**Background**
Small factories feed their lines with totes carried by hand. They need a battery-driven automatic guided vehicle with a roller conveyor on board, which fetches a tote, raises it to the station's height, reaches across the gap and rolls it over. A maker of welded sheet-metal equipment will sell it from a catalogue to small shops that have no automation staff, at 100 a year.

**Goals**
- Carry one 400 x 300 mm tote, at least 120 mm high, of up to 50 kg.
- Serve stations with roller tops from 800 to 1,600 mm, to one side, in both directions of flow.
- Reach at least 400 mm beyond its own side, standing free on a level floor.
- Travel at 35 m/min or more, and climb 2 degrees loaded.
- Raise or lower over its full travel within 25 s.
- Run an 8-hour shift on one charge at an average of 110 W, from the 24 V chargers that customers have.

**Constraints**
- At most 1,000 mm long, 700 mm wide and 2,200 mm high, to pass doors; it must turn round in a 1,200 mm aisle.
- At most 300 kg with its tote, the rating of small goods lifts.
- Follow magnetic tape already laid on the floor, and stop within 10 mm of a station's mark.
- Work among people, indoors on dry concrete, to ISO 3691-4.
- Catalogue price near 15,000 euros, which leaves about 8,000 for parts and labour.
- The shop has no budget for dies, and no machine that can mill a weldment longer than a metre.

**Design reasoning**

**What the brief comes down to**

The hard case is the tray fully out, at the top, with 50 kg on its last roller: the vehicle must not tip, and no piece may give way. I budget 185 kg empty. The pieces add up to about 213 kg by estimate, so I size for 213 + 50 = 263 kg, or 2,580 N.

**1. Turning in the aisle: two driven wheels at mid-length**

With the wheels driven separately, the vehicle turns about its middle. At 895 x 600 mm the corners sweep 2 x √(447.5² + 300²) = 1,078 mm. A steered wheel at one end and a fixed axle 330 mm from the middle at the other would sweep about 1,670 mm. A body at the full 1,000 x 700 mm would sweep 1,220 mm, so it has to be smaller.

**2. Standing stiff under the overhang: rockers without springs**

Sprung drive wheels would leave the overhang to the castors, whose wheels can trail in to 213 mm from the middle; the drive wheels stand at 270 mm. So each drive wheel shares an unsprung arm with a front castor. The pivot is 125 mm ahead of the wheel and 205 mm behind the castor's swivel. All six wheels carry on a level floor, and the drive wheels take about two fifths of the weight, some 520 N each.

- Steady climb: 2,580 x sin 2° = 90 N, plus about 77 N of rolling drag at 3 %. That is 167 x 0.075 / 2 = 6.3 N m a wheel, against 15 rated.
- Ramping at 0.8 m/s² adds 210 N: 14 N m, against a 40 N m peak.
- Each brake gives 0.3 x 30 / 0.075 = 120 N at the tyre. Two hold 2.7 times the pull of the slope.

**3. Low start, high finish: a mast at the rear**

A scissor lift needs two pairs of arms for this travel, and folded they take some 200 mm. With the deck at 455 mm and 231 mm of carriage, slide and rollers, the lowest roller top would be near 886 mm, above the 800 asked. A carriage that hangs ahead of a mast starts at 711 mm and rises 1,060 mm, to 1,771.

Two 08B chains lift it. Ball screws would want accurate seats along the mast, which this shop can't mill and the price doesn't allow. The moving parts weigh an estimated 65 kg: (65 + 50) x 9.81 = 1,130 N. On a 30.5 mm sprocket radius that is 34 N m, against 60 from the worm gearmotor. If the chains alone held the overhang, the near one would carry about 2.0 kN of its 18.

The uprights are 5 mm S355 channels, used as bent. Rollers of 52.5 mm run in a 54 mm channel, and each bears on one flange only, so the bends may stray. Shims under the feet plumb the uprights; spring pins then fix them.

**4. Reaching across: two steps**

A single slide with 405 mm of travel would keep only 185 mm of the 590 mm tray engaged. Split 2 to 3 over a middle stage, the same travel keeps 347 mm engaged and the force on the end followers nearly halves. The middle stage therefore moves 200 mm and the tray 500.

One motor does both. A 24-tooth gear rolls on a rack on the carriage, and a 36-tooth gear on the same shaft drives the tray's rack: 200 x (1 + 36/24) = 500 mm. The self-locking worm holds the tray without a brake. Fully out, four followers a side still hold the tray, over 240 mm.

The carriage's near arm, a 35 x 35 x 2.5 tube, then takes about 1.3 kN some 215 mm from the box wall. That is 280 N m, or about 90 MPa in S235. A gusset behind the wall takes the arm's pull into both shelves.

**5. Moving the tote: one motor roller**

Nine 50 mm rollers at 65 mm pitch keep at least six under a 400 mm tote. The middle one has the motor, and eight round belts link the rest. Nine motor rollers would cost more and need nine leads. Its 1.8 N m gives 72 N at the tote; the current limit holds it to 50 N, because of the tipping margin below.

**6. People close by**

Safety edges cover both bumpers and the whole outline under the carriage, where it comes down to 25 mm above the deck. Obstacle sensors look both ways. A safety relay cuts two contactors, the drives' torque and the brakes' supply. Wheels and lift run only with the tray in; slide and rollers run only while those stand still.

**7. Making 100 a year**

- Chassis, shell, mast and carriage: laser-cut, bent or rolled sheet and sawn tube, welded and powder coated. Nothing needs a die.
- Brackets, slide rails and bearing blocks: milled aluminium, each short enough for the mill. The tracks need flanks within 0.03 mm.
- Shafts, axles and wheel housings: turned. Gears and racks: C45, hobbed and milled.
- Tray, decks and mast cover: aluminium sheet; on tray and mast it saves mass that would cost tipping margin.
- Bought: gearmotors, castors, rollers, chains, cam followers, bearings, battery, drives and sensors.

**8. Cables**

Three cables climb inside the mast cover and reach the carriage through a hanging drag chain of 45 mm radius. A second chain of 43 mm radius lies under the tray. No cable but the battery's own crosses its way out.

**9. Assembly**

1. Weld and coat the frames; fit bumpers, drive units, castors and floor sensors.
2. Hang the lift drive under the mast table; lower in the battery and the wired electrical plate.
3. Fit the shell, then the uprights; plumb, ream and pin them. Lay the decks.
4. Lower the carriage with its middle stage into the uprights.
5. Rest the mast frame in the uprights' notches, shim and screw it; fit top shaft, chains and cover.
6. Run in the tray, then its rack, rack guard and last stop.
7. Fit rear panel and skirts, and test the stop circuit.

For service, a side skirt comes off with four screws and the wheel draws out sideways. The front deck lifts out under the raised carriage. Lift and slide can be wound by hand.

**10. Check against the brief**

- 50 kg: met by calculation for a still load; lift 1,130 N of 1,800 rated, near arm 90 MPa of 235. The fatigue of the arm's weld at the box wall is still to be worked out. Load test to follow.
- Tote: met; 344 mm between the walls, and over 540 mm from stop rod to tray end. The rod meets the tote 74 to 88 mm above the rollers.
- Station heights: met, 711 to 1,771 mm between the buffers, and about 730 to 1,750 mm between the end switches. Both directions of flow: met.
- Reach: met, 495 mm. Standing free: not met; it balances by estimate, but isn't safe among people until it has the feet named below; then to be tested.
- Speed: met, 40 m/min. Slope: met by calculation.
- Lift time: met; 11 s up, and 19 s down with the last 210 mm at 20 mm/s.
- Shift: 24 V x 40 Ah / 110 W = 8.7 h when new, but 8 h take 92 % of the charge, so an aged battery falls short. A larger one must go in, if room and mass allow; the average draw is to be tested.
- Chargers: open; customers must be asked whether theirs suit a lithium iron phosphate battery and the keyed 20 A socket.
- Size: met; 895 x 606 x 1,945 mm over the screw heads. Aisle: met, 1,078 mm.
- Mass: about 263 kg loaded by estimate, to be weighed. It is some 28 kg over my own budget, and the feet, the covers, the larger battery and any scanners must fit into the 37 kg left.
- Tape following and 10 mm stops: to be tested. ISO 3691-4: not met without the feet and follower covers named below; then to be tested. It also asks PL d for detecting people, which the infrared sensors aren't shown to reach; unless their maker proves it, safety laser scanners must replace them.
- Price: not costed; parts and labour must be added up against the 8,000 euros before release. Bent uprights, chains, the single motor roller and die-free sheet serve it.

The weak spot is standing free with the tray out. An estimated 359 N m holds the empty vehicle down. A tote on the last roller stands 760 mm from the middle, 513 mm beyond the line over which the vehicle tips, and takes 490 x 0.513 = 251 of it, and the 108 left is only 61 N of side push at the top. Hence the 50 N roller limit, a 60 N slide limit with the slide moving only while the open end is clear, a tilt sensor, and level floors only. I leave out ballast to save mass; 20 kg on the far side would add at most 20 x 9.81 x 0.547 = 107 N m, or 121 N in all, and anyone who leans on the raised tray can push harder. Feet under the body's edge, 53 mm beyond the tipping line, would hold only (108 + 2,580 x 0.053) / 1.77 = 138 N. So before release the vehicle needs two feet that swing out past the body on the tray's side, far enough for such a push, and stand on floor that the station must leave free before the slide may run out. They must fold back in before the wheels may turn, and room for them in the body is still to be checked.

Two smaller weak spots remain. The cam followers on the carriage, and those under the extended tray, lie bare, guarded only by the slide's force limit. A finger can be caught where they and the rails run together again, so all of them must be covered before release. Fixed covers would stand in the rails' way; these must draw out and fold up with the slide, and their room at the ends of the rails is still to be checked. The model has neither the feet nor these covers yet. On a twisted floor the lighter drive wheel grips with about 110 N, less than its brake can give, and less than the (77 + 210) / 2 = 144 N of a start at 0.8 m/s². The starting ramp must come down to (2 x 110 - 77) / 263 = 0.5 m/s² on the level and (2 x 110 - 167) / 263 = 0.2 m/s² up the slope, and the braking distance on such floors is to be tested.

design.py (build123d, millimetres) builds the pieces and their assembly, and ends with product, the parts list, where each made piece names the folder of its shop programs. Its other words: bodies: what moves as one, the first standing still; joins: how the copies of a body hold; joints: a tree, each at 0 in the pose drawn; stops: copies that meet at the end of a range; couples: gears, screws, belts and cables; rolls: how it runs on the floor; cables: drawn only; order: each copy with the way it comes from, and how far; show: about six seconds of the product at work; along: threaded on before the wire is fixed; carries: the load of its use; yearly: how many are made in a year; spec: the ratings, loads, sizes and flows of such a product; drives: what moves each axis; tools: tool points with their payload; tolerances: datums, sizes and fits that matter, by piece. Part 1 of 5:

FILE: design.py
"""AGV with lifting roller conveyor: differential drive, chain lift, telescopic slide, nine rollers. x points to the console."""

import math
from collections import namedtuple
from functools import cache

from build123d import *


# Body
LENGTH, WIDTH = 895, 600
HALF = WIDTH / 2
END_X, CORNER_R = 400, 50
SKIRT_Z, SKIRT_T = 22, 2
SLOT_X, SLOT_Z, SEAM_Z = 323, 114, 180
SHELL_T, DECK_Z, DECK_T = 1.5, 455, 2  # the deck lies 25 under the lowered carriage, and its yellow safety edge carries the body's sides on up
INNER_X, INNER_Y = END_X - SHELL_T, HALF - SHELL_T
SHELL_SCREW_X = (-197, 0, 197)
BUMPER_Z, CARRIER_H, CARRIER_D, EDGE_H = 65, 34, 12, 30
BUMPER_SCREW_Y, BUMPER_LEAD_Y = (-135, -45, 45, 135), 110
END_SKIRT_Y, END_SKIRT_T, SKIRT_GAP, SKIRT_LUG_T = 150, 3, 0.5, 4  # the side skirts slide out behind the bumpers
SKIRT_SCREW_Y, SKIRT_SCREW_Z = (165, 205), 35  # under the bumpers
CHASSIS_X = END_X - SKIRT_T
BUMPER_X = CHASSIS_X + END_SKIRT_T

# Console
STEP_X, SHOULDER_Z, BROW_X, BROW_R, BROW_ANGLE = 243, 412, 285, 100, 20
NOTCH_Y, SLOPE_Z, SLOPE_ANGLE = 100, 411, 36
SCREEN_S, SCREEN_PLATE, SCREEN_PLATE_T, SCREEN_CUT = 84, 118, 5, (63, 107)
BUTTON_S, BUTTON_Y, BUTTON_HOLE = 56, 240, 22.3
GAUGE_Y, GAUGE_Z, GAUGE_CUT = -186, 275, (58, 40)
PIPE, PIPE_D = (-29, 45), 5  # the light pipe of an obstacle sensor's status lamp
SWITCH_Y, SWITCH_Z, SWITCH_BOX, SWITCH_HOLE = 174, 282, (105, 80, 35), 32.3
EYE_Y, EYE_Z, SENSOR_X = 275, 150, 370
NOTCH_Z = SLOPE_Z - (INNER_X - STEP_X) * math.tan(math.radians(SLOPE_ANGLE))
BROW = Location((BROW_X, 0, SHOULDER_Z), (0, BROW_ANGLE, 0))
SLOPE = Location((STEP_X, 0, SLOPE_Z), (0, SLOPE_ANGLE, 0))
SCREEN = SLOPE * Pos(SCREEN_S, 0, 0)

# Deck and rear panel
LEDGE, LEDGE_T = 27, 3
FRONT_DECK_SCREWS = [(x, s * 279) for x in (-140, 40, 215) for s in (1, -1)]
REAR_DECK_SCREWS = [(x, s * y) for x, y in ((-310, 286), (-386, 150)) for s in (1, -1)]
OPENING_Y, PANEL_Y = 210, 240
PANEL_SCREWS = [(s * 226, z) for z in (210, 440) for s in (1, -1)]
REAR_STOP, OVERRIDE, SOUNDER, ANTENNA, SOCKET = (0, 420), (-60, 420), (120, 420), (-120, 420), (-120, 260)
STRIP_W, STRIP_H, STRIP_LEAD = 15, 22, (0, -262)  # the safety edge under the carriage switches after 3, and gives 10 more
BEARER_Y, BEARER_T, BEARER_W = 141, 3, 12

# Chassis
CHASSIS_T = 6
CHASSIS_Z = SLOT_Z - CHASSIS_T
TUBE, TUBE_WALL, FRAME_Z, VENT = 30, 2, 360, 4.5
RIVET_NUT_D, RIVET_NUT_RIM = 7, 0.5
LEG_L = FRAME_Z - TUBE - SLOT_Z
FRAME_Y = HALF - SKIRT_T - TUBE / 2
FRAME_X, LEG_X, CROSS_X = (-350, 270), (-255, -150, 255), (-335, -150)
TABLE_T = 10
SILL_T, SILL_H, SILL_FLANGE, SILL_TOP_X, SILL_ENDS, ARCH = 2, 110, 18, (-170, 130), 20, (78, 45)  # the wheel comes out through the arch
TILT_X, TILT_PITCH = -60, 48
TILT_SCREWS = [(TILT_X, s * TILT_PITCH / 2) for s in (1, -1)]
WELD_NUT = (8, 11, 5)  # DIN 929 M6: hole, across flats, height
TABLE_Z = FRAME_Z + TABLE_T
TAPE_X, TAPE_Z, TAPE_H, POST_Y, LEAD_X = 300, 25, 25, 55, 250
SMALL_WAY, LARGE_WAY, BUMPER_WAY = 20, 25, 10  # holes for grommets
CHASSIS_WAYS = [(LEAD_X, 0), (LEAD_X, BUMPER_LEAD_Y), (-LEAD_X, -BUMPER_LEAD_Y)]
POSTS = [(x, s * POST_Y) for x in (TAPE_X, 0, -TAPE_X) for s in (1, -1)]
SENSOR_POST = (12, 3, CHASSIS_Z - TAPE_Z - TAPE_H)
BATTERY_X, BATTERY, PAN_T, STRAP_Y, STRAP_T = 142, (165, 250, 210), 2, 138, 5
BATTERY_TOP = SLOT_Z + PAN_T + BATTERY[2]

# Drive units
# Each swing arm is a rocker with a drive wheel behind its pivot and a castor ahead; the rear castors are on the chassis. Nothing is sprung, so that the
# body stands stiff under the extended tray. The drive wheels take two fifths of the weight; where a twisted floor lifts a rear castor, the lighter one still
# grips with 110 N. Each wheel's brake is therefore sized to 120 N: both together stop the loaded vehicle at 1.1 m/s2, and the drives ramp at 0.8,
# while the rear castors stay down to 2.5 m/s2 with the carriage low, and to 1.6 with 50 kg at the top.
WHEEL_D, WHEEL_W, HUB_OUT, TRACK = 150, 40, 10, 540
AXLE_Z = WHEEL_D / 2
SHAFT_D, KEY_W, KEY_SEAT, KEY_TOP = 20, 6, 6.5, 12.8  # DIN 6885 key 6 x 6
JOURNAL_D, HUB_SEAT_D = SHAFT_D + 0.01, SHAFT_D - 0.02  # bearings are pressed on, hubs slide on
ARM_Y, ARM_T, ARM_TAIL, ARM_BORE, ARM_PCD, SWING = 175, 10, -90, 55, 76, 3
GEARBOX_Y = ARM_Y - ARM_T / 2
GEARBOX_W, WELL_X, WELL_Y = 60, 76, 80
HOUSING_Y, HOUSING_L = 174, 62
WHEEL_Y = (TRACK - WHEEL_W) / 2 - HUB_OUT
PIVOT_X, PIVOT_Y, PIVOT_L, PIN_D, BUSH_D, BUSH_FLANGE, LUG_T = 125, 220, 110, 16, 22, 3, 10
LUG_GAP = PIVOT_L + 2 * BUSH_FLANGE + 0.6
PIN_L = LUG_GAP + 2 * LUG_T + 0.6
PIVOT_D, PIN_PLAY, PIN_HEAD, PIN_GROOVE = 32, 0.04, (22, 3), (12, 1.35)  # groove for a DIN 6799 clip, size 12
PILOT_PLAY, ARM_HOLE, COLLAR_D = 0.04, 7, 27
WHEEL_BEARING, END_FLOAT = (47 - 0.02, 14, 41), 0.5  # 6204: seat, width, shoulder; the inner one stands off its shoulder
BEARING_SPACER = (26, 20.4, HOUSING_L - 2 * WHEEL_BEARING[1])
PAD_T = 10
Castor = namedtuple("Castor", "x y d wide high trail pitch")
FRONT_CASTOR, REAR_CASTOR = Castor(330, 241, 65, 28, 85, 20, 54), Castor(-330, 235, 75, 32, CHASSIS_Z - PAD_T, 22, 60)

# Mast
MAST_TOP, MAST_X, POST, MAST_POST_Y, TIE_T = 1945, -255, 40, 260, 6
MAST_FRONT, MAST_REAR = MAST_X + POST / 2, MAST_X - POST / 2
FRAME_GAP = 3  # the welded mast frame stands on the uprights by its crossmember, and is this clear of all else
POST_Z, POST_WALL = DECK_Z + FRAME_GAP, 2
POST_L = MAST_TOP - TIE_T - POST_Z
BEAM_Z, BEAM_H, BEAM_WALL, ACCESS_D = 1771, 50, 3, 12
UPRIGHT_X, UPRIGHT_Y, UPRIGHT_W, UPRIGHT_T, UPRIGHT_R, TRACK_W = -200, 230, 70, 5, 10, 54
GUIDE_X = UPRIGHT_X - UPRIGHT_T - TRACK_W / 2
UPRIGHT_BACK = GUIDE_X - TRACK_W / 2 - UPRIGHT_T
FOOT_T, FOOT_HOLE, FOOT_SHIM = 10, 12, (35, 30, 1, 11, 23)  # shim: length, width, thickness, and the slot's width and length
FOOT_Z = TABLE_Z + FOOT_SHIM[2] + FOOT_T
FOOT_BOLTS, FOOT_PINS = ([(x, y) for x in (-288, -182) for y in ys] for ys in ((203, 252), (228,)))
FOOT_PIN, SLIDE_PIN = (8, 20), (4, 12)  # ISO 8752 spring pins
CLEAT_Z, CLEAT_T, CLEAT_Y, CLEAT_PITCH, CLEAT_HOLE, CLEAT_SHIM = (500, 1070, 1640), 6, 190, 26, 10, (50, 50, 2, 11, 44)
CLEAT_X, WASHER_T = UPRIGHT_BACK - CLEAT_SHIM[2] - CLEAT_T, 2
COVER_X, COVER_T, COVER_SCREW_Z = -298, 1.5, (540, 980, 1420, 1860)
COVER_SEAT, CLAMP_Y, CLAMP_Z, CLAMP_PITCH, RISER_Y = MAST_REAR - RIVET_NUT_RIM, -139, (490, 850, 1215), 14, -153
CLAMP_SCREWS = [(CLAMP_Y, z + i * CLAMP_PITCH / 2) for z in CLAMP_Z for i in (1, -1)]
BLOCK_Y, BLOCK_T, BLOCK_H, BLOCK_W, BLOCK_R, BLOCK_PITCH = 140, 18, 60, 56, 25, 20
BEAM_SCREWS = [(i * BLOCK_PITCH / 2, s * (BLOCK_Y + BLOCK_T / 2)) for s in (1, -1) for i in (1, -1)]
TOP_Z, LOW_Z = BEAM_Z + BEAM_H + BLOCK_H, FRAME_Z - BLOCK_H
LIFT_BEARING = (42 - 0.02, 12, 36)  # 6004: seat, width, shoulder
CHAIN_Y, CHAIN_PITCH, TEETH, SPROCKET_L = 172, 12.7, 15, 28  # ISO 606 08B-1
CHAIN_R = CHAIN_PITCH / 2 / math.sin(math.pi / TEETH)
SHAFT_Y = CHAIN_Y + SPROCKET_L / 2
WORM_FACE, WORM_SCREWS = 44, [(i * 25, k * 25) for i in (1, -1) for k in (1, -1)]  # side flange of the worm gearbox
TORQUE_X, TORQUE_BUSH, TORQUE_ARM_T, TORQUE_LUG_T = CROSS_X[1], (42, 58), 4, 8
LIFT, LIFT_BUFFER_H, LIFT_BUFFER = 1060, 10, (-245, 190)
LIMIT_Y, LIMIT_Z, SWITCH_GAP, SWITCH_L = 192, (410, 600, 1741), 2, 22  # the end switches trip 20 before the buffers

# Carriage
CARRIAGE_Z, FLOOR_Z, FLOOR_T, ARM_TUBE = 480, 518, 3, 35
FRONT_X, FRONT_T, FRONT_TOP, FRONT_CORNER, FRONT_BLEND = 242, 8, 616, 4, 2
BOX_X, BOX_BACK, BOX_TOP, BOX_T, SHELF_T = -160, -232, 681, 3, 6
ARM_WALL, ARM_L = 2.5, FRONT_X - FRONT_T - BOX_X
EAR_W, PLATE_Y, PLATE_T, GUSSET_Y = 47, 183, 12, 147
ARM_GUSSET_Y, ARM_GUSSET_FOOT, ARM_GUSSET_HEAD = HALF - ARM_TUBE + ARM_WALL / 2, 50, 15  # in line with each arm's inner web
GUIDE_D, GUIDE_Z, STUB_D, STUB_FLAT, GUIDE_SET = 52.5, (415, 675), 30, 13, 0.7
GUIDE_SPOTS = list(zip((-GUIDE_SET, GUIDE_SET), GUIDE_Z))  # the load hangs ahead: the lower rollers bear on the rear flanges, the upper ones on the front flanges
PLATE_ENDS = (FOOT_Z + LIFT_BUFFER_H, BEAM_Z - LIFT - LIFT_BUFFER_H)
STRAND_X, ANCHOR_Z, ANCHOR_GAP, ANCHOR_HEAD, ANCHOR_L = MAST_X + CHAIN_R, 571, 23 * CHAIN_PITCH, 16, 80
BOX_WAY, BOX_WAY_SIZE = (-100, FLOOR_Z - 18), (42, 18)
SPLITTER, SPLITTER_H, SPLITTER_PITCH = (100, -90), 20, 74
SPLITTER_SCREWS = [(SPLITTER[0], SPLITTER[1] + i * SPLITTER_PITCH / 2) for i in (1, -1)]

# Drag chains
DRAG_LUG_T, DRAG_BRACKET, DRAG_PITCH = 4, (37, 32, 30), 22
DRAG_LUG_X = GUIDE_X - EAR_W / 2 - DRAG_LUG_T
DRAG_X, DRAG_Y, DRAG_Z, DRAG_R, DRAG_LOW = (COVER_X + COVER_T + DRAG_LUG_X) / 2, -111, (1150, 565), 45, 500  # the lift's hangs behind the carriage, right of the middle
DRAG_ENDS = [(DRAG_Y, DRAG_Z[0]), (DRAG_Y + 2 * DRAG_R, DRAG_Z[1])]
COVER_DRAG_SCREWS, LUG_DRAG_SCREWS = ([(y + i * DRAG_PITCH / 2, z + DRAG_BRACKET[2] / 2) for i in (1, -1)] for y, z in DRAG_ENDS)
RISER_X = [DRAG_X + 8 * k for k in (1, 0, -1)]
TRAY_DRAG_X, TRAY_DRAG_Y, TRAY_DRAG_TURN, TRAY_BRACKET, TRAY_DRAG_PITCH = -58.5, (-200, 120), -15, (22, 30, 20), 16  # the tray's lies on the carriage floor
FLOOR_DRAG_SCREWS, TRAY_DRAG_SCREWS = ([(TRAY_DRAG_X, y + i * TRAY_DRAG_PITCH / 2) for i in (1, -1)] for y in TRAY_DRAG_Y)

# Telescopic slide
SLIDE_X, SLIDE_L, REACH, MIDDLE_REACH = 42, 590, 500, 200
CAM_D, CAM_W, CAM_Z, CAM_PITCH, CAM_COUNT = 32, 14, 584, 80, 8
CAM_STUD, CAM_NECK = 12, 3  # the stud's ground neck stands in a bored pilot, ahead of its thread
CAM_Y = [(i - (CAM_COUNT - 1) / 2) * CAM_PITCH for i in range(CAM_COUNT)]
BRACKET_X, BRACKET_H, BRACKET_WEB, BRACKET_FOOT, FOOT_H, BOSS_D, BOSS_H, RIB_T, RIB_TOP, RIB_FOOT = 192, 90, 12, 38, 8, 22, 26, 6, 16, 32
RIB_R, RAIL_LEAD = 6.5, (10, 1)
BRACKET_SCREW_Y, BRACKET_PIN_Y = (-240, -80, 80, 240), (-220, 220)
RAIL_X, RAIL_W, RAIL_WEB, RAIL_Z, RAIL_H, RAIL_TRACK = 146.5, 33, 7, 552, 60, 32.3
RUNNER_X, RUNNER_T, RUNNER_Z = 121, 12, 556
CROSS_T, CROSS_Y, RAIL_SCREW_Y, RAIL_PINS = 4, (-132, 20), (-115, -55, 5), ((8, -124), (8, 12))
GLIDE_D, GLIDE_HOLE, GLIDE_TIGHT, GLIDE_SPIGOT, GLIDE_PLAY = 10, 7, 0.1, 8, 0.3  # glides bear on the rails' flanges, and keep the cam followers off their webs
BRACKET_GLIDE_Y, BRACKET_GLIDE_Z, RUNNER_GLIDE_Y, RUNNER_GLIDE_Z, RUNNER_PIN_Y = (-280, -40, 40, 280), 560, (40, 280), 606, (-255, 255)
BRACKET_GLIDE_H = BRACKET_X - BRACKET_WEB - RAIL_X - RAIL_W / 2 - GLIDE_PLAY
RUNNER_GLIDE_H = RAIL_X - RAIL_W / 2 - RUNNER_X - RUNNER_T / 2 - GLIDE_PLAY
MODULE, SMALL_TEETH, LARGE_TEETH, GEAR_W, GEAR_X, GEAR_Y, GEAR_BORE = 2, 24, 36, 16, 14, -52, 14
RACK_W, RACK_H, GEAR_KEY = 15, 25, (5, 9.3)
GEAR_Z = FLOOR_Z + RACK_H - MODULE + MODULE * SMALL_TEETH / 2
FIXED_RACK_TEETH, TRAY_RACK_TEETH = 47, 61  # both racks reach through the gear guard at either end of the travel
FIXED_RACK_Y = GEAR_Y - MIDDLE_REACH + 16 * math.pi * MODULE
TRAY_RACK_Y = GEAR_Y - MIDDLE_REACH + REACH - 24 * math.pi * MODULE
FIXED_RACK_X, TRAY_RACK_X = GEAR_X + RACK_W / 2, GEAR_X + 2 * GEAR_W - RACK_W / 2
FIXED_RACK_SCREW_Y = (-250, -150, -50)
RACK_GUARD_X, RACK_GUARD_T = 20.5, 10
MOUNT_X, MOUNT_T, MOUNT_PITCH = 5, 5, 42
GUARD_BOX, GUARD_BOX_Z, GUARD_BOX_T, GUARD_GAP = (70, 43), (521, 621), 2, 3  # round the gears: front, half width
STOP_X, STOP_Y, STOP_T, STOP_LOW, STOP_Z, STOP_PITCH, STOP_BLOCK = 115, -14, 5, 527, 536, 26, (40, 10, 28)
BUFFER_H, STOP_POST, STOP_POST_WALL, STOP_POST_Y, STOP_POST_H = 30, 20, 2, -117.5, 64
STOP_FACE_Y = (STOP_Y - MIDDLE_REACH - STOP_T / 2 - BUFFER_H, STOP_Y + STOP_T / 2 + BUFFER_H)
TRAY_STOP_Y = (STOP_POST_Y - STOP_POST / 2 - BUFFER_H, STOP_POST_Y + STOP_POST / 2 + BUFFER_H + REACH - MIDDLE_REACH)
BUFFER_X = STOP_X - 14
SLIDE_SWITCHES = [(STOP_X + 17, STOP_Y - MIDDLE_REACH + 3), (STOP_X + 17, STOP_Y - 3), (STOP_X - 8, STOP_Y - 3)]  # under the lug: one for tray out, two for tray in

# Tray
TRAY_Z, TRAY_T, TRAY_BACK, WALL_T, WALL_TOP, END_BAR = 624, 3, -153, 10, 770, 25
TRAY_FLOOR, TRAY_INSIDE = TRAY_Z + TRAY_T, TRAY_BACK + TRAY_T
GUARD_T, GUARD_TOP, GUARD_X, GUARD_LEDGE, GUARD_STEP, CAP_T = 2, 824, -112, 765, 10, 6
END_BAR_WALL, END_BAR_L = 2, FRONT_X - WALL_T - GUARD_X - 1
GUARD_SCREW_Y, GUARD_SCREW_Z = (-200, 0, 200), 808
ROLLER_D, ROLLER_WALL, ROLLER_Z, ROLLER_PITCH, ROLLERS, DRIVEN = 50, 1.5, 686, 65, 9, 4
ROLLER_Y = [(i - (ROLLERS - 1) / 2) * ROLLER_PITCH for i in range(ROLLERS)]
IDLER_Y = [y for i, y in enumerate(ROLLER_Y) if i != DRIVEN]
GAP_Y = [y + ROLLER_PITCH / 2 for y in ROLLER_Y[:-1]]
TRAY_SCREW_Y, TRAY_RACK_SCREW_Y = [GAP_Y[i] for i in (0, 2, 5, 7)], GAP_Y[3::2]
SPAN = FRONT_X - WALL_T - TRAY_INSIDE
AXLE_D, AXLE_FLATS, SHELL_START, TAB_W = 12, 10, 3, 10
COMB_T, COMB_Y, COMB_SLOT = 4, 280, AXLE_FLATS + 0.4
COMB_AT, MOTOR_PLATE_AT, MOTOR_PLATE_T = SPAN - COMB_T - 0.5, 343, 6  # from the rear wall
BELT_D, BELT_R, GROOVES = 5, 21.5, (10, 22)
ROD_D, ROD_L, ROD_Y, ROD_Z = 14, 205, 265, 792
TOTE_EYES, TOTE_PITCH = [(100, GAP_Y[4]), (100, GAP_Y[0])], 30  # tote aboard, and open end clear
TOTE_SCREWS = [(x + i * TOTE_PITCH / 2, y) for x, y in TOTE_EYES for i in (1, -1)]

# Electrical plate
PLATE_X, BOARD_T, WAY_X = (-130, 236), 2, 28
PLATE_BASE = FRAME_Z + RIVET_NUT_RIM
PLATE_Z = PLATE_BASE + BOARD_T
PLATE_SCREWS = [(x, s * FRAME_Y) for x in (-100, 60, 215) for s in (1, -1)]
DRIVE_X, DRIVE_Y, DRIVE_PITCH = -58, (50, 95, 140, 185, 230), 120
CONTROLLER = (DRIVE_X, -8)
UNIT_SCREWS = [(DRIVE_X + i * DRIVE_PITCH / 2, y) for y in (CONTROLLER[1], *DRIVE_Y) for i in (1, -1)]
IO_BOARD, IO_SIZE, IO_PITCH, STANDOFF_H = (-55, -100), (120, 100), (110, 90), 10
IO_SCREWS = [(IO_BOARD[0] + i * IO_PITCH[0] / 2, IO_BOARD[1] + k * IO_PITCH[1] / 2) for i in (1, -1) for k in (1, -1)]
IO_PLUGS = {**{name: (52, 30 - 15 * k) for k, name in enumerate(("Front obstacle", "Front left", "Start", "Front right", "Supply"))},
            **{name: (-52, 30 - 15 * k) for k, name in enumerate(("Sounder", "Rear left", "Rear obstacle", "Rear right"))}}
DIN_X, DIN_Y, DIN_L, DIN_H, DIN_PITCH = 146, 212, 172, 7.5, 150  # EN 60715 rail 35 x 7.5
DIN_RAILS = [(DIN_X, DIN_Y), (DIN_X, -DIN_Y), (-40, -DIN_Y)]  # power, logic, safety
DIN_SCREWS = [(x + i * DIN_PITCH / 2, y) for x, y in DIN_RAILS for i in (1, -1)]
FUSE_X, CONTACTOR_X, POWER_X = 218, (181, 135), 88
CONVERTER_X, RADIO_X, SIGNAL_X = 180, 140, 92
RELAY_X, MONITOR_X, BRAKE_X = 0, -57, (-88, -101, -114)  # brake relays: wheels, lift, roller

CLINCH = {4: 5.4, 5: 6.4}  # holes for self-clinching nuts
CLEAR = {3: 3.4, 4: 4.5, 5: 5.5, 6: 6.6, 8: 9, 10: 11}
PITCH = {3: 0.5, 4: 0.7, 5: 0.8, 6: 1, 8: 1.25, 10: 1.5, 12: 1.5, 16: 1.5}
SIDES = (1, -1)
UP, DOWN, AHEAD, BACK, LEFT, RIGHT = (0, 0, 1), (0, 0, -1), (1, 0, 0), (-1, 0, 0), (0, 1, 0), (0, -1, 0)
CUT = Mode.SUBTRACT
STANDING = (Align.CENTER, Align.CENTER, Align.MIN)


# Features that many pieces use

def facing(point, way):
    """The place whose z axis points that way; its x axis points up where it can."""
    return Plane(origin=point, x_dir=AHEAD if way[2] else UP, z_dir=way).location


def block(x, y, z, mode=Mode.ADD):
    """A block between limits."""
    with Locations((sum(x) / 2, sum(y) / 2, sum(z) / 2)):
        Box(abs(x[1] - x[0]), abs(y[1] - y[0]), abs(z[1] - z[0]), mode=mode)


def rounds(axis, d, limits, spots=((0, 0),), mode=Mode.ADD):
    """Cylinders along an axis between limits; a spot gives the other two coordinates."""
    k, low = "XYZ".index(axis), min(limits)
    with Locations(*[facing((*spot[:k], low, *spot[k:]), (AHEAD, LEFT, UP)[k]) for spot in spots]):
        Cylinder(d / 2, max(limits) - low, align=STANDING, mode=mode)


def holes(axis, d, limits, spots=((0, 0),)):
    rounds(axis, d, limits, spots, CUT)


def tapped(size, depth, places):
    """Blind threads, drilled three pitches deeper; each place's z axis points into the metal."""
    core, drilled = size - PITCH[size], depth + 3 * PITCH[size]
    with Locations(*places):
        Cylinder(size / 2, depth, align=STANDING, mode=CUT)
        Cylinder(core / 2, drilled, align=STANDING, mode=CUT)
        with Locations((0, 0, drilled)):
            Cone(core / 2, 0, 0.3 * core, align=STANDING, mode=CUT)


def pin_holes(pin, places):
    """Blind holes for spring pins; each place's z axis points into the metal."""
    d, depth = pin
    with Locations(*places):
        Cylinder(d / 2, depth, align=STANDING, mode=CUT)
        with Locations((0, 0, depth)):
            Cone(d / 2, 0, 0.3 * d, align=STANDING, mode=CUT)


def square(pitch, x=0, y=0):
    return [(x + i * pitch / 2, y + k * pitch / 2) for i in SIDES for k in SIDES]


def folded(middle, t, radius):
    """The section of a bent sheet, from the corners of its middle line and the inside radius."""
    with BuildSketch() as section:
        with BuildLine():
            FilletPolyline(*middle, radius=radius + t / 2)
        trace(line_width=t)
    return section.sketch


def outline(*corners):
    """A sketch through its corners; a third number rounds that corner."""
    with BuildSketch() as sketch:
        Polygon(*[c[:2] for c in corners], align=None)
        for radius in {c[2] for c in corners if len(c) == 3}:
            fillet([v for v in sketch.vertices() if (round(v.X, 3), round(v.Y, 3), radius) in [(round(c[0], 3), round(c[1], 3), *c[2:]) for c in corners]], radius)
    return sketch.sketch


def window(x, y, radius):
    """A rectangle between limits, with round corners."""
    return outline((x[0], y[0], radius), (x[1], y[0], radius), (x[1], y[1], radius), (x[0], y[1], radius))


def turned(*profile, mode=Mode.ADD):
    """Revolves a profile of (diameter, z) about the z axis."""
    revolve(Plane.XZ * outline(*[(d / 2, z) for d, z in profile]), Axis.Z, mode=mode)


def keyseat(z, length, width=KEY_W, floor=KEY_SEAT):
    """A seat for a parallel key, on the +x side of a shaft."""
    with BuildSketch(Plane.YZ.offset(floor)) as seat:
        with Locations((0, z)):
            SlotOverall(length, width, rotation=90)
    extrude(seat.sketch, width, mode=CUT)


def keyed_bore(z, d=SHAFT_D, width=KEY_W, top=KEY_TOP):
    holes("Z", d, z)
    block((0, top), (-width / 2, width / 2), z, CUT)


def box_section(w, h, wall):
    with BuildSketch() as section:
        RectangleRounded(w, h, 1.5 * wall)
        RectangleRounded(w - 2 * wall, h - 2 * wall, wall / 2, mode=CUT)
    return section.sketch


def pan(length, width, height, t):
    """A sheet with four sides folded up round a room of length x width."""
    for plane, across, along in ((Plane.XZ, length, width), (Plane.YZ, width, length)):
        side = (across + t) / 2
        extrude(plane * folded([(-side, height), (-side, t / 2), (side, t / 2), (side, height)], t, t), along / 2 - t - 1, both=True)


# Chassis

@cache
def make_chassis_plate():
    with BuildPart() as plate:
        with BuildSketch():
            RectangleRounded(2 * CHASSIS_X, WIDTH - 2 * SKIRT_T, CORNER_R - SKIRT_T)
            with Locations((0, HALF), (0, -HALF)):
                RectangleRounded(2 * WELL_X, 2 * (HALF - WELL_Y), 10, mode=CUT)  # wheel wells
            with Locations((-190, 0)):
                RectangleRounded(170, 190, 20, mode=CUT)  # cable way and lightening
            with Locations((BATTERY_X, 0)):
                RectangleRounded(110, 190, 20, mode=CUT)
            with Locations((210, 205), (210, -205)):
                RectangleRounded(60, 80, 15, mode=CUT)
            with Locations((-180, 195), (-180, -195)):
                RectangleRounded(140, 90, 20, mode=CUT)
        extrude(amount=CHASSIS_T)
        through = (0, CHASSIS_T)
        holes("Z", SMALL_WAY, through, CHASSIS_WAYS)
        holes("Z", 6, through, [(BATTERY_X, s * STRAP_Y) for s in SIDES])
        holes("Z", 5, through, POSTS)
        holes("Z", 4, through, TILT_SCREWS)
        holes("Z", CLEAR[4], through, [(i * SENSOR_X, k * 25) for i in SIDES for k in SIDES])
    return plate.part


@cache
def make_skirt():
    """A side of the skirt. With its four screws out it draws off sideways, and the drive wheel lies open; a jack under the chassis plate frees the tyre."""
    x, y, start = END_X - SKIRT_T / 2, HALF - SKIRT_T / 2, END_SKIRT_Y + SKIRT_GAP
    with BuildPart() as skirt:
        extrude(folded([(-x, start), (-x, y), (x, y), (x, start)], SKIRT_T, CORNER_R - SKIRT_T), SEAM_Z - SKIRT_GAP - SKIRT_Z, dir=UP)
        for s in SIDES:
            block((s * SLOT_X, s * END_X), (0, HALF), (SLOT_Z - SKIRT_Z, SEAM_Z), CUT)
        holes("X", CLEAR[5], (-END_X, END_X), [(y, SKIRT_SCREW_Z - SKIRT_Z) for y in SKIRT_SCREW_Y])
    return skirt.part


@cache
def make_end_skirt():
    """It carries the bumper, 0.5 clear of the side skirts."""
    with BuildPart() as skirt:
        block((0, END_SKIRT_T), (-END_SKIRT_Y, END_SKIRT_Y), (0, SLOT_Z - SKIRT_Z))
        holes("X", CLEAR[6], (0, END_SKIRT_T), [(y, BUMPER_Z - SKIRT_Z) for y in BUMPER_SCREW_Y])
        holes("X", BUMPER_WAY, (0, END_SKIRT_T), [(BUMPER_LEAD_Y, BUMPER_Z - SKIRT_Z)])  # cable way
    return skirt.part


@cache
def make_skirt_lug():
    inner, outer, low = END_SKIRT_Y - 7, SKIRT_SCREW_Y[1] + 10, SKIRT_SCREW_Z - 10
    with BuildPart() as lug:
        extrude(Plane.YZ * outline((inner, CHASSIS_Z), (inner, low), (outer, low, 4), (outer, low + 20), (inner + 35, CHASSIS_Z)), SKIRT_LUG_T / 2, both=True)
        holes("X", 5, (-SKIRT_LUG_T, SKIRT_LUG_T), [(y, SKIRT_SCREW_Z) for y in SKIRT_SCREW_Y])
    return lug.part


@cache
def make_sill(side):
    """It stands inside the legs, and carries the chassis plate across the wheel well; its top edge is folded inward."""
    t, (rear, front), tail, nose, (half, high) = SILL_T, SILL_TOP_X, SKIRT_T - SLOT_X, FRAME_X[1], ARCH
    with BuildPart() as sill:
        extrude(Plane.YZ.offset(tail) * folded([(-side * t / 2, 0), (-side * t / 2, SILL_H - t / 2), (-side * SILL_FLANGE, SILL_H - t / 2)], t, t), nose - tail, dir=AHEAD)
        shoulder = SILL_H - 3 * t
        for end in ([(tail, SILL_ENDS), (tail + 30, SILL_ENDS), (rear, shoulder), (rear, SILL_H), (tail, SILL_H)], [(nose, SILL_ENDS), (front, shoulder), (front, SILL_H), (nose, SILL_H)]):
            extrude(Plane.XZ * outline(*end), SILL_FLANGE, both=True, mode=CUT)
        extrude(Plane.XZ * window((-half, half), (-high, high), 30), t, both=True, mode=CUT)
    return sill.part


def make_left_sill():
    return make_sill(1)


def make_right_sill():
    return make_sill(-1)


@cache
def make_slot_wall():
    """The back and the roof of a sensor slot."""
    t, high, deep, half = SKIRT_T, SEAM_Z - SLOT_Z, END_X - SKIRT_T - SLOT_X, HALF - SKIRT_T
    with BuildPart() as wall:
        extrude(Plane.XZ * folded([(-t / 2, 0), (-t / 2, high + t / 2), (deep, high + t / 2)], t, t), half, both=True)
        fillet(wall.edges().filter_by(Axis.Z).group_by(Axis.X)[-1], CORNER_R - t)
        holes("X", 18.3, (-t, 0), [(s * EYE_Y, EYE_Z - SLOT_Z) for s in SIDES])
        holes("X", SMALL_WAY, (-t, 0), [(0, EYE_Z - SLOT_Z)])
    return wall.part


@cache
def make_leg():
    with BuildPart() as leg:
        extrude(box_section(TUBE, TUBE, TUBE_WALL), LEG_L)
        holes("X", VENT, (0, TUBE), [(0, 30)])
    return leg.part


@cache
def make_side_rail(side):
    with BuildPart() as rail:
        extrude(Plane.YZ.offset(FRAME_X[0]) * box_section(TUBE, TUBE, TUBE_WALL), FRAME_X[1] - FRAME_X[0])
        holes("Y", RIVET_NUT_D, (0, side * TUBE), [(x, 0) for x in SHELL_SCREW_X])
        holes("Z", RIVET_NUT_D, (0, TUBE), [(x, 0) for x, y in PLATE_SCREWS if y > 0])
    return rail.part


def make_left_side_rail():
    return make_side_rail(1)


def make_right_side_rail():
    return make_side_rail(-1)


@cache
def make_cross_tube():
    with BuildPart() as tube:
        extrude(Plane.XZ * box_section(TUBE, TUBE, TUBE_WALL), FRAME_Y - TUBE / 2, both=True)
        holes("Z", VENT, (-TUBE, 0))
    return tube.part


@cache
def make_mast_table():
    through = (0, TABLE_T)
    with BuildPart() as table:
        extrude(window((CROSS_X[0] - 8, CROSS_X[1] + 8), (-FRAME_Y - 6, FRAME_Y + 6), 6), TABLE_T, dir=UP)
        extrude(window((-318, -167), (-130, 130), 15), TABLE_T, dir=UP, mode=CUT)  # the gearbox floats in here
        for s in SIDES:
            extrude(window((MAST_X - 44, MAST_X + 44), (s * (CHAIN_Y - 12), s * (CHAIN_Y + 12)), 5), TABLE_T, dir=UP, mode=CUT)
        holes("Z", CLEAR[6], through, [(MAST_X + x, y) for x, y in BEAM_SCREWS])
        holes("Z", 10, through, [(x, s * y) for x, y in FOOT_BOLTS for s in SIDES])
        holes("Z", FOOT_PIN[0], through, [(x, s * y) for x, y in FOOT_PINS for s in SIDES])
    return table.part


@cache
def make_deck_bearer():
    """It bridges the lift's gearbox, and backs the safety edge between the uprights."""
    high, inner = DECK_Z - DECK_T - TABLE_Z, BEARER_Y - BEARER_W
    with BuildPart() as bearer:
        extrude(Plane.YZ * outline((-BEARER_Y, 0), (-inner, 0), (-inner, high - BEARER_W, 10), (inner, high - BEARER_W, 10), (inner, 0), (BEARER_Y, 0), (BEARER_Y, high), (-BEARER_Y, high)), BEARER_T / 2, both=True)
    return bearer.part


@cache
def make_torque_lug():
    top = FRAME_Z - TUBE - LOW_Z
    with BuildPart() as lug:
        extrude(Plane.XZ * outline((-12, top), (-12, -12, 8), (12, -12, 8), (12, top)), TORQUE_LUG_T, dir=LEFT)
        holes("Y", 8, (0, TORQUE_LUG_T))
    return lug.part


def pivot_lug_blank():
    top = CHASSIS_Z - AXLE_Z
    with BuildPart() as blank:
        extrude(Plane.XZ * outline((-24, top), (-20, -20, 16), (20, -20, 16), (24, top)), LUG_T / 2, both=True)
    return blank.part


@cache
def make_pivot_lug():
    blank = pivot_lug_blank()
    with BuildPart() as lug:
        add(blank)
        holes("Y", PIN_D, (-LUG_T, LUG_T))
        chamfer(lug.edges().filter_by(GeomType.CIRCLE).filter_by(lambda edge: edge.is_closed), 0.5)
    return lug.part


@cache
def make_castor_seat():
    side = REAR_CASTOR.pitch + 20
    with BuildPart() as seat:
        with BuildSketch():
            RectangleRounded(side, side, 8)
        extrude(amount=PAD_T)
        holes("Z", 8, (0, PAD_T), square(REAR_CASTOR.pitch))
    return seat.part


@cache
def make_battery_tray():
    with BuildPart() as tray:
        pan(BATTERY[0] + 7, BATTERY[1] + 7, 25, PAN_T)
    return tray.part


@cache
def make_battery_strap():
    with BuildPart() as strap:
        extrude(window((-15, 15), (-STRAP_Y - 10, STRAP_Y + 10), 4), STRAP_T, dir=UP)
        holes("Z", CLEAR[6], (0, STRAP_T), [(0, s * STRAP_Y) for s in SIDES])
    return strap.part


@cache
def make_sensor_post():
    d, wall, length = SENSOR_POST
    with BuildPart() as post:
        rounds("Z", d, (0, length))
        holes("Z", d - 2 * wall, (0, length))
    return post.part


CARRIER_SECTION = [(0, -CARRIER_H / 2), (CARRIER_D, -CARRIER_H / 2), (CARRIER_D, -6), (10, -6), (10, -10), (7, -10),
                   (7, 10), (10, 10), (10, 6), (CARRIER_D, 6), (CARRIER_D, CARRIER_H / 2), (0, CARRIER_H / 2)]


@cache
def make_bumper_carrier():
    with BuildPart() as carrier:
        extrude(Plane.XZ * outline(*CARRIER_SECTION), HALF, both=True)
        holes("X", 6, (0, 7), [(y, 0) for y in BUMPER_SCREW_Y])
        holes("X", BUMPER_WAY, (0, 7), [(BUMPER_LEAD_Y, 0)])  # cable way
    return carrier.part


# Shell and console

def console_line(x):
    """The height of the shoulders' slope."""
    return SHOULDER_Z - (x - BROW_X) * math.tan(math.radians(BROW_ANGLE))


@cache
def make_shell():
    """One strip, rolled round the four corners; it is open at the rear panel."""
    x, y, high = END_X - SHELL_T / 2, HALF - SHELL_T / 2, DECK_Z - SEAM_Z
    far = END_X + 10
    with BuildPart() as shell:
        extrude(folded([(-x, OPENING_Y), (-x, y), (x, y), (x, -y), (-x, -y), (-x, -OPENING_Y)], SHELL_T, CORNER_R - SHELL_T), high, dir=UP)
        console = outline((STEP_X, high + 10), (STEP_X, SHOULDER_Z - SEAM_Z), (BROW_X, SHOULDER_Z - SEAM_Z, BROW_R), (far, console_line(far) - SEAM_Z), (far, high + 10))
        extrude(Plane.XZ * console, WIDTH, both=True, mode=CUT)
        front = (INNER_X - 1, far)
        block(front, (-NOTCH_Y, NOTCH_Y), (NOTCH_Z - SEAM_Z, high), CUT)
        for y, z, w, h in ((GAUGE_Y, GAUGE_Z, *GAUGE_CUT), (SWITCH_Y, SWITCH_Z, SWITCH_BOX[1], SWITCH_BOX[0])):
            block(front, (y - w / 2, y + w / 2), (z - SEAM_Z - h / 2, z - SEAM_Z + h / 2), CUT)
        holes("Y", CLEAR[5], (-HALF, HALF), [(x, FRAME_Z - TUBE / 2 - SEAM_Z) for x in SHELL_SCREW_X])
        holes("X", CLINCH[5], (-END_X, -INNER_X), [(y, z - SEAM_Z) for y, z in PANEL_SCREWS])
    return shell.part


@cache
def make_shoulder(side):
    t, slant = SHELL_T, (INNER_X - BROW_X) / math.cos(math.radians(BROW_ANGLE))
    tip = Rot(0, BROW_ANGLE, 0) * Pos(slant, 0, -t / 2)
    with BuildPart() as shoulder:
        section = folded([(STEP_X - BROW_X, -t / 2), (-t / 2 * math.tan(math.radians(BROW_ANGLE / 2)), -t / 2), (tip.position.X, tip.position.Z)], t, BROW_R - t)
        extrude(Plane.XZ.offset(-side * (NOTCH_Y + t)) * section, INNER_Y - NOTCH_Y - t, dir=(0, side, 0))
        fillet(shoulder.edges().sort_by_distance((tip.position.X, side * INNER_Y, tip.position.Z)).filter_by(lambda e: e.length < 2 * t)[0], CORNER_R + 2)
        with Locations(Rot(0, BROW_ANGLE, 0) * Pos(BUTTON_S, side * BUTTON_Y, 0)):
            Hole(BUTTON_HOLE / 2, 2 * t)
    return shoulder.part


def make_left_shoulder():
    return make_shoulder(1)


def make_right_shoulder():
    return make_shoulder(-1)


@cache
def make_cheek():
    """The side of the sunken screen slope."""
    run = INNER_X - STEP_X
    with BuildPart() as cheek:
        extrude(Plane.XZ * outline((0, 0), (BROW_X - STEP_X, 0, BROW_R), (run, console_line(INNER_X) - SHOULDER_Z), (run, NOTCH_Z - SHOULDER_Z - 6), (0, -7)), SHELL_T / 2, both=True)
    return cheek.part


@cache
def make_screen_slope():
    angle = math.radians(SLOPE_ANGLE)
    with BuildPart() as slope:
        block((SHELL_T * math.tan(angle), (INNER_X - STEP_X) / math.cos(angle)), (-NOTCH_Y, NOTCH_Y), (-SHELL_T, 0))
        with Locations((SCREEN_S, 0, 0)):
            Box(*SCREEN_CUT, 10, mode=CUT)
    return slope.part


@cache
def make_step_wall():
    with BuildPart() as wall:
        block((-SHELL_T, 0), (-INNER_Y, INNER_Y), (-8, DECK_Z - SHOULDER_Z))
    return wall.part


@cache
def make_switch_box():
    with BuildPart() as box:
        pan(*SWITCH_BOX, SHELL_T)
        holes("Z", SWITCH_HOLE, (0, SHELL_T))
    return box.part


def deck_plan(rear, front, gap):
    r = CORNER_R - SHELL_T - gap
    return outline((front, gap - INNER_Y), (front, INNER_Y - gap), (rear + gap, INNER_Y - gap, r), (rear + gap, gap - INNER_Y, r))


@cache
def make_deck_ledge():
    with BuildPart() as ledge:
        extrude(deck_plan(-INNER_X, STEP_X - SHELL_T, 0), LEDGE_T, dir=UP)
        extrude(window((LEDGE - INNER_X, STEP_X - 10), (LEDGE - INNER_Y, INNER_Y - LEDGE), 20), LEDGE_T, dir=UP, mode=CUT)
        holes("Z", CLINCH[5], (0, LEDGE_T), FRONT_DECK_SCREWS + REAR_DECK_SCREWS)
    return ledge.part


def carriage_plan(front, side, inset=0):
    """The outline of the carriage's underside, round the uprights and back between them."""
    ear, clear, inner, outer, rear = BOX_BACK + inset, UPRIGHT_X + 3 + inset, UPRIGHT_Y - UPRIGHT_W - 3 - inset, UPRIGHT_Y + 3 + inset, DRAG_LUG_X + inset
    half = [(front - inset, side - inset), (ear, side - inset), (ear, outer), (clear, outer), (clear, inner), (rear, inner)]
    return outline(*[(x, y, 2) for x, y in half], *[(x, -y, 2) for x, y in reversed(half)])


@cache
def make_front_deck():
    """It lifts out with the safety edge on it, under the raised carriage."""
    with BuildPart() as deck:
        extrude(carriage_plan(STEP_X - SHELL_T - 1, INNER_Y - 1), DECK_T, dir=UP)
        holes("Z", CLEAR[5], (0, DECK_T), FRONT_DECK_SCREWS)
        holes("Z", 8, (0, DECK_T), [STRIP_LEAD])  # cable way
    return deck.part


@cache
def make_rear_deck():
    outer, inner, back = UPRIGHT_Y + 3, 140, COVER_X + 2
    half = [(0, outer), (back, outer, 4), (back, inner, 4), (DRAG_LUG_X - 1, inner)]
    with BuildPart() as deck:
        extrude(deck_plan(-INNER_X, BOX_BACK - 1, 1), DECK_T, dir=UP)
        extrude(outline(*half, *[(x, -y, *r) for x, y, *r in reversed(half)]), DECK_T, dir=UP, mode=CUT)
        holes("Z", CLEAR[5], (0, DECK_T), REAR_DECK_SCREWS)
    return deck.part


@cache
def make_rear_panel():
    with BuildPart() as panel:
        extrude(Plane.YZ * window((-PANEL_Y, PANEL_Y), (SEAM_Z + 1, DECK_Z - 1), 5), SHELL_T, dir=BACK)
        through = (-SHELL_T, 0)
        holes("X", CLEAR[5], through, PANEL_SCREWS)
        holes("X", BUTTON_HOLE, through, [REAR_STOP, OVERRIDE, SOUNDER, ANTENNA])
        holes("X", SWITCH_HOLE, through, [SOCKET])
        for i in range(8):  # vents
            extrude(Plane.YZ * window((20, 160), (215 + 14 * i, 221 + 14 * i), 2), SHELL_T, dir=BACK, mode=CUT)
    return panel.part


@cache
def make_screen_plate():
    with BuildPart() as plate:
        with BuildSketch():
            RectangleRounded(SCREEN_PLATE, SCREEN_PLATE, 3)
            Rectangle(*SCREEN_CUT, mode=CUT)
        extrude(amount=SCREEN_PLATE_T)
    return plate.part


@cache
def make_screen_clamp():
    """It pulls the touchscreen onto the gasket under its bezel, which takes up the tolerance of the legs and isn't drawn"""
    x, z = 38, -SHELL_T - 24 - SHELL_T / 2
    with BuildPart() as clamp:
        extrude(Plane.XZ * folded([(-x, -SHELL_T), (-x, z), (x, z), (x, -SHELL_T)], SHELL_T, SHELL_T), 30, both=True)
        holes("Z", CLEAR[4], (-30, 0), [(0, s * 18) for s in SIDES])
    return clamp.part


# Drive units

ARM_SCREWS = [(ARM_PCD / 2 * math.cos(a), ARM_PCD / 2 * math.sin(a)) for a in (math.radians(45 + 90 * i) for i in range(4))]
AXLE_L = WHEEL_Y + WHEEL_W - GEARBOX_Y + GEARBOX_W
AXLE_COLLAR = HOUSING_Y + HOUSING_L - GEARBOX_Y + GEARBOX_W
AXLE_KEYS, KEY_L = (GEARBOX_W / 2, AXLE_L - WHEEL_W / 2), 32
AXLE_RING, AXLE_GROOVE = HOUSING_Y - GEARBOX_Y + GEARBOX_W - 1.5, (19, 1.3)  # for a DIN 471 ring, size 20
TAIL_TOP = CHASSIS_Z - AXLE_Z - (PIVOT_X - ARM_TAIL) * math.tan(math.radians(SWING))  # tail and pad stop on the chassis plate
PAD_TOP = FRONT_CASTOR.high + PAD_T
PAD_END = PIVOT_X + (CHASSIS_Z - PAD_TOP) / math.tan(math.radians(SWING))
FLANGE_Z, FLANGE_D, FLANGE_T, BARREL_D = ARM_Y + ARM_T / 2 - HOUSING_Y, 92, 8, 60


@cache
def make_swing_arm():
    tip, top = FRONT_CASTOR.x + 35, PAD_TOP - AXLE_Z
    with BuildPart() as arm:
        with BuildSketch(Plane.XZ):
            add(outline((ARM_TAIL, 2, 5), (0, -30), (PIVOT_X, -25), (tip, -2, 5), (tip, top), (0, top), (0, TAIL_TOP), (ARM_TAIL, TAIL_TOP)))
            Circle(48)
            with Locations((PIVOT_X, 0)):
                Circle(27)
        extrude(amount=ARM_T / 2, both=True)
        through = (-ARM_T, ARM_T)
        holes("Y", ARM_BORE, through)
        holes("Y", ARM_HOLE, through, ARM_SCREWS)
        holes("Y", PIVOT_D + 0.2, through, [(PIVOT_X, 0)])
    return arm.part


@cache
def make_pivot_tube():
    with BuildPart() as tube:
        rounds("Z", PIVOT_D, (0, PIVOT_L))
        holes("Z", BUSH_D, (0, PIVOT_L))
        chamfer(tube.edges().filter_by(GeomType.CIRCLE), 0.5)
    return tube.part


@cache
def make_castor_pad():
    """Its origin lies on the castor's axis, and its edge toward -y is welded to the swing arm."""
    half, reach = FRONT_CASTOR.pitch / 2 + 10, FRONT_CASTOR.y - ARM_Y - ARM_T / 2
    with BuildPart() as pad:
        extrude(outline((-half, -reach), (PAD_END - FRONT_CASTOR.x, -reach, 3), (PAD_END - FRONT_CASTOR.x, half, 8), (-half, half, 8)), PAD_T / 2, both=True)
        holes("Z", 8, (-PAD_T, PAD_T), square(FRONT_CASTOR.pitch))
    return pad.part


@cache
def make_pivot_pin():
    d, (head_d, head_h), (groove_d, groove_w) = PIN_D - PIN_PLAY, PIN_HEAD, PIN_GROOVE
    with BuildPart() as pin:
        turned((0, -head_h), (head_d, -head_h), (head_d, 0), (d, 0), (d, PIN_L), (groove_d, PIN_L), (groove_d, PIN_L + groove_w), (d, PIN_L + groove_w),
               (d, PIN_L + 4), (d - 2, PIN_L + 5), (0, PIN_L + 5))
    return pin.part


@cache
def make_wheel_housing():
    pilot, top, (seat, width, waist) = ARM_BORE - PILOT_PLAY, FLANGE_Z + FLANGE_T, WHEEL_BEARING
    with BuildPart() as housing:
        turned((0, 0), (pilot - 1, 0), (pilot, 0.5), (pilot, FLANGE_Z), (FLANGE_D, FLANGE_Z), (FLANGE_D, top), (BARREL_D, top), (BARREL_D, HOUSING_L - 1), (BARREL_D - 2, HOUSING_L), (0, HOUSING_L))
        inner, outer = ([(0, 0), (seat + 1, 0), (seat, 0.5), (seat, deep), (waist, deep)] for deep in (width + END_FLOAT, width))
        turned(*inner, *[(d, HOUSING_L - z) for d, z in reversed(outer)], mode=CUT)
        holes("Z", CLEAR[6], (FLANGE_Z, top), ARM_SCREWS)
    return housing.part


@cache
def make_bearing_spacer():
    d, bore, length = BEARING_SPACER
    with BuildPart() as spacer:
        rounds("Z", d, (0, length))
        holes("Z", bore, (0, length))
    return spacer.part

@cache
def make_wheel_axle():
    """Collar and ring hold it in its bearings; the gearbox's output floats on its key."""
    d, collar_end, (groove_d, groove_w) = HUB_SEAT_D, AXLE_L - WHEEL_W, AXLE_GROOVE
    with BuildPart() as axle:
        turned((0, 0.5), (d - 2, 0.5), (d, 1.5), (d, AXLE_RING), (groove_d, AXLE_RING), (groove_d, AXLE_RING + groove_w), (JOURNAL_D, AXLE_RING + groove_w), (JOURNAL_D, AXLE_COLLAR),
               (COLLAR_D, AXLE_COLLAR), (COLLAR_D, collar_end), (d, collar_end), (d, AXLE_L - 1.5), (d - 2, AXLE_L - 0.5), (0, AXLE_L - 0.5))
        for z in AXLE_KEYS:
            keyseat(z, KEY_L)
        tapped(8, 16, [facing((0, 0, AXLE_L - 0.5), DOWN)])
    return axle.part


# Mast

UPRIGHT_L = MAST_TOP - TIE_T - FRAME_GAP - FOOT_Z


def upright(side):
    """A folded channel, open toward the middle; it hides the chain. The guide rollers run in it as it is bent: each bears on one flange, close to the web,
    and is 1.5 clear of the other, which is more than the bends can stray."""
    t, rear, beam = UPRIGHT_T, UPRIGHT_BACK - GUIDE_X, BEAM_Z - FOOT_Z
    x, web, tip = -rear - t / 2, -side * t / 2, -side * UPRIGHT_W
    with BuildPart() as channel:
        extrude(folded([(x, tip), (x, web), (-x, web), (-x, tip)], t, UPRIGHT_R), UPRIGHT_L, dir=UP)
        block((rear, MAST_FRONT + FRAME_GAP - GUIDE_X), (0, tip), (beam, beam + BEAM_H + FRAME_GAP), CUT)  # the crossmember rests in this notch
        block((rear, 0), (-side * 30, tip), (beam, UPRIGHT_L), CUT)  # room for the sprocket
        holes("X", 5, (rear, 0), [(side * (CLEAT_Y - UPRIGHT_Y), z + i * CLEAT_PITCH / 2 - FOOT_Z) for z in CLEAT_Z for i in SIDES])
        holes("X", 12, (rear, 0), [(side * (LIMIT_Y - UPRIGHT_Y), z - FOOT_Z) for z in LIMIT_Z])
    return channel.part


@cache
def make_left_upright():
    return upright(1)


@cache
def make_right_upright():
    return upright(-1)


@cache
def make_mast_foot():
    """Foot and table stay as welded. A shim pack at each bolt sets the upright plumb, 0.05 of shim to 0.7 at the top; then the foot is pinned."""
    through = (-FOOT_T, FOOT_T)
    with BuildPart() as foot:
        extrude(outline((-305, 186, 5), (-268, 186), (-268, 176), (-193, 176), (-193, 186), (-165, 186, 5), (-165, 268, 5), (-305, 268, 5)), FOOT_T / 2, both=True)
        block((-236, -213), (176, 184), through, CUT)  # the chain passes here
        holes("Z", FOOT_HOLE, through, FOOT_BOLTS)
        holes("Z", 6, through, [LIFT_BUFFER])
        holes("Z", FOOT_PIN[0], through, FOOT_PINS)
    return foot.part


@cache
def make_mast_post():
    with BuildPart() as post:
        extrude(box_section(POST, POST, POST_WALL), POST_L)
        holes("X", RIVET_NUT_D, (-POST, 0), [(0, z - POST_Z) for z in COVER_SCREW_Z])
    return post.part


@cache
def make_crossmember():
    with BuildPart() as beam:
        extrude(Plane.XZ * box_section(POST, BEAM_H, BEAM_WALL), MAST_POST_Y - POST / 2, both=True)
        holes("Z", CLEAR[6], (0, BEAM_H), BEAM_SCREWS)
        holes("Z", ACCESS_D, (-BEAM_H, 0), BEAM_SCREWS)  # the screws and their key go in here
        holes("Z", WELD_NUT[0], (-BEAM_H, 0), [(LIFT_BUFFER[0] - MAST_X, s * LIFT_BUFFER[1]) for s in SIDES])
    return beam.part


@cache
def make_top_tie():
    rear, inner, outer = COVER_X - MAST_X, MAST_POST_Y - 15, MAST_POST_Y + POST / 2
    with BuildPart() as tie:
        extrude(outline((POST / 2, -outer, 3), (POST / 2, outer, 3), (-POST / 2, outer, 3), (-POST / 2, inner), (rear, inner, 3), (rear, -inner, 3), (-POST / 2, -inner), (-POST / 2, -outer, 3)), TIE_T, dir=UP)
    return tie.part


@cache
def make_mast_cleat():
    """Its holes are drilled in the welded frame, and float 2.5 round their screws; a shim pack of 1 to 4 fills the gap to the upright."""
    with BuildPart() as cleat:
        extrude(Plane.YZ * outline((-13, -25, 5), (MAST_POST_Y - POST / 2 - CLEAT_Y, -25), (MAST_POST_Y - POST / 2 - CLEAT_Y, 25), (-13, 25, 5)), CLEAT_T / 2, both=True)
        holes("X", CLEAT_HOLE, (-CLEAT_T, CLEAT_T), [(0, i * CLEAT_PITCH / 2) for i in SIDES])
    return cleat.part


@cache
def make_mast_cover():
    t, inner, outer = COVER_T, MAST_POST_Y - 16, MAST_POST_Y + 17
    back = COVER_X - COVER_SEAT + t / 2
    with BuildPart() as cover:
        extrude(folded([(-t / 2, -outer), (-t / 2, -inner), (back, -inner), (back, inner), (-t / 2, inner), (-t / 2, outer)], t, t), POST_L - 1, dir=UP)
        holes("X", CLEAR[5], (-t, 0), [(s * MAST_POST_Y, z - POST_Z) for z in COVER_SCREW_Z for s in SIDES])
        holes("X", CLEAR[4], (back - t, back + t), [(y, z - POST_Z) for y, z in CLAMP_SCREWS + COVER_DRAG_SCREWS])
    return cover.part


@cache
def make_bearing_block():
    """Its foot lies toward -x, and its bearing seat opens toward +z."""
    seat, width, waist = LIFT_BEARING
    with BuildPart() as body:
        with BuildSketch():
            Polygon((-BLOCK_H, -BLOCK_W / 2), (0, -BLOCK_R), (0, BLOCK_R), (-BLOCK_H, BLOCK_W / 2), align=None)
            Circle(BLOCK_R)
        extrude(amount=BLOCK_T)
        turned((0, 0), (waist, 0), (waist, BLOCK_T - width), (seat, BLOCK_T - width), (seat, BLOCK_T - 0.5), (seat + 1, BLOCK_T), (0, BLOCK_T), mode=CUT)
        tapped(6, 20, [facing((-BLOCK_H, s * BLOCK_PITCH / 2, BLOCK_T / 2), AHEAD) for s in SIDES])
    return body.part


SPROCKET_KEY_L, WORM_KEY_L = 20, 70
SHAFT_BAR, SHAFT_END, JOURNAL_Y = 25, SHAFT_Y - 0.5, BLOCK_Y + BLOCK_T - LIFT_BEARING[1]
JOURNAL_END = BLOCK_Y + BLOCK_T - 0.5
WORM_W, WORM_KEY_W, WORM_KEY_SEAT, WORM_KEY_TOP = 92, 8, 8.5, 15.8  # DIN 6885 key 8 x 7
RING_Z, RING_GROOVE = 46.3, (23.9, 1.3)  # for DIN 471 rings, size 25
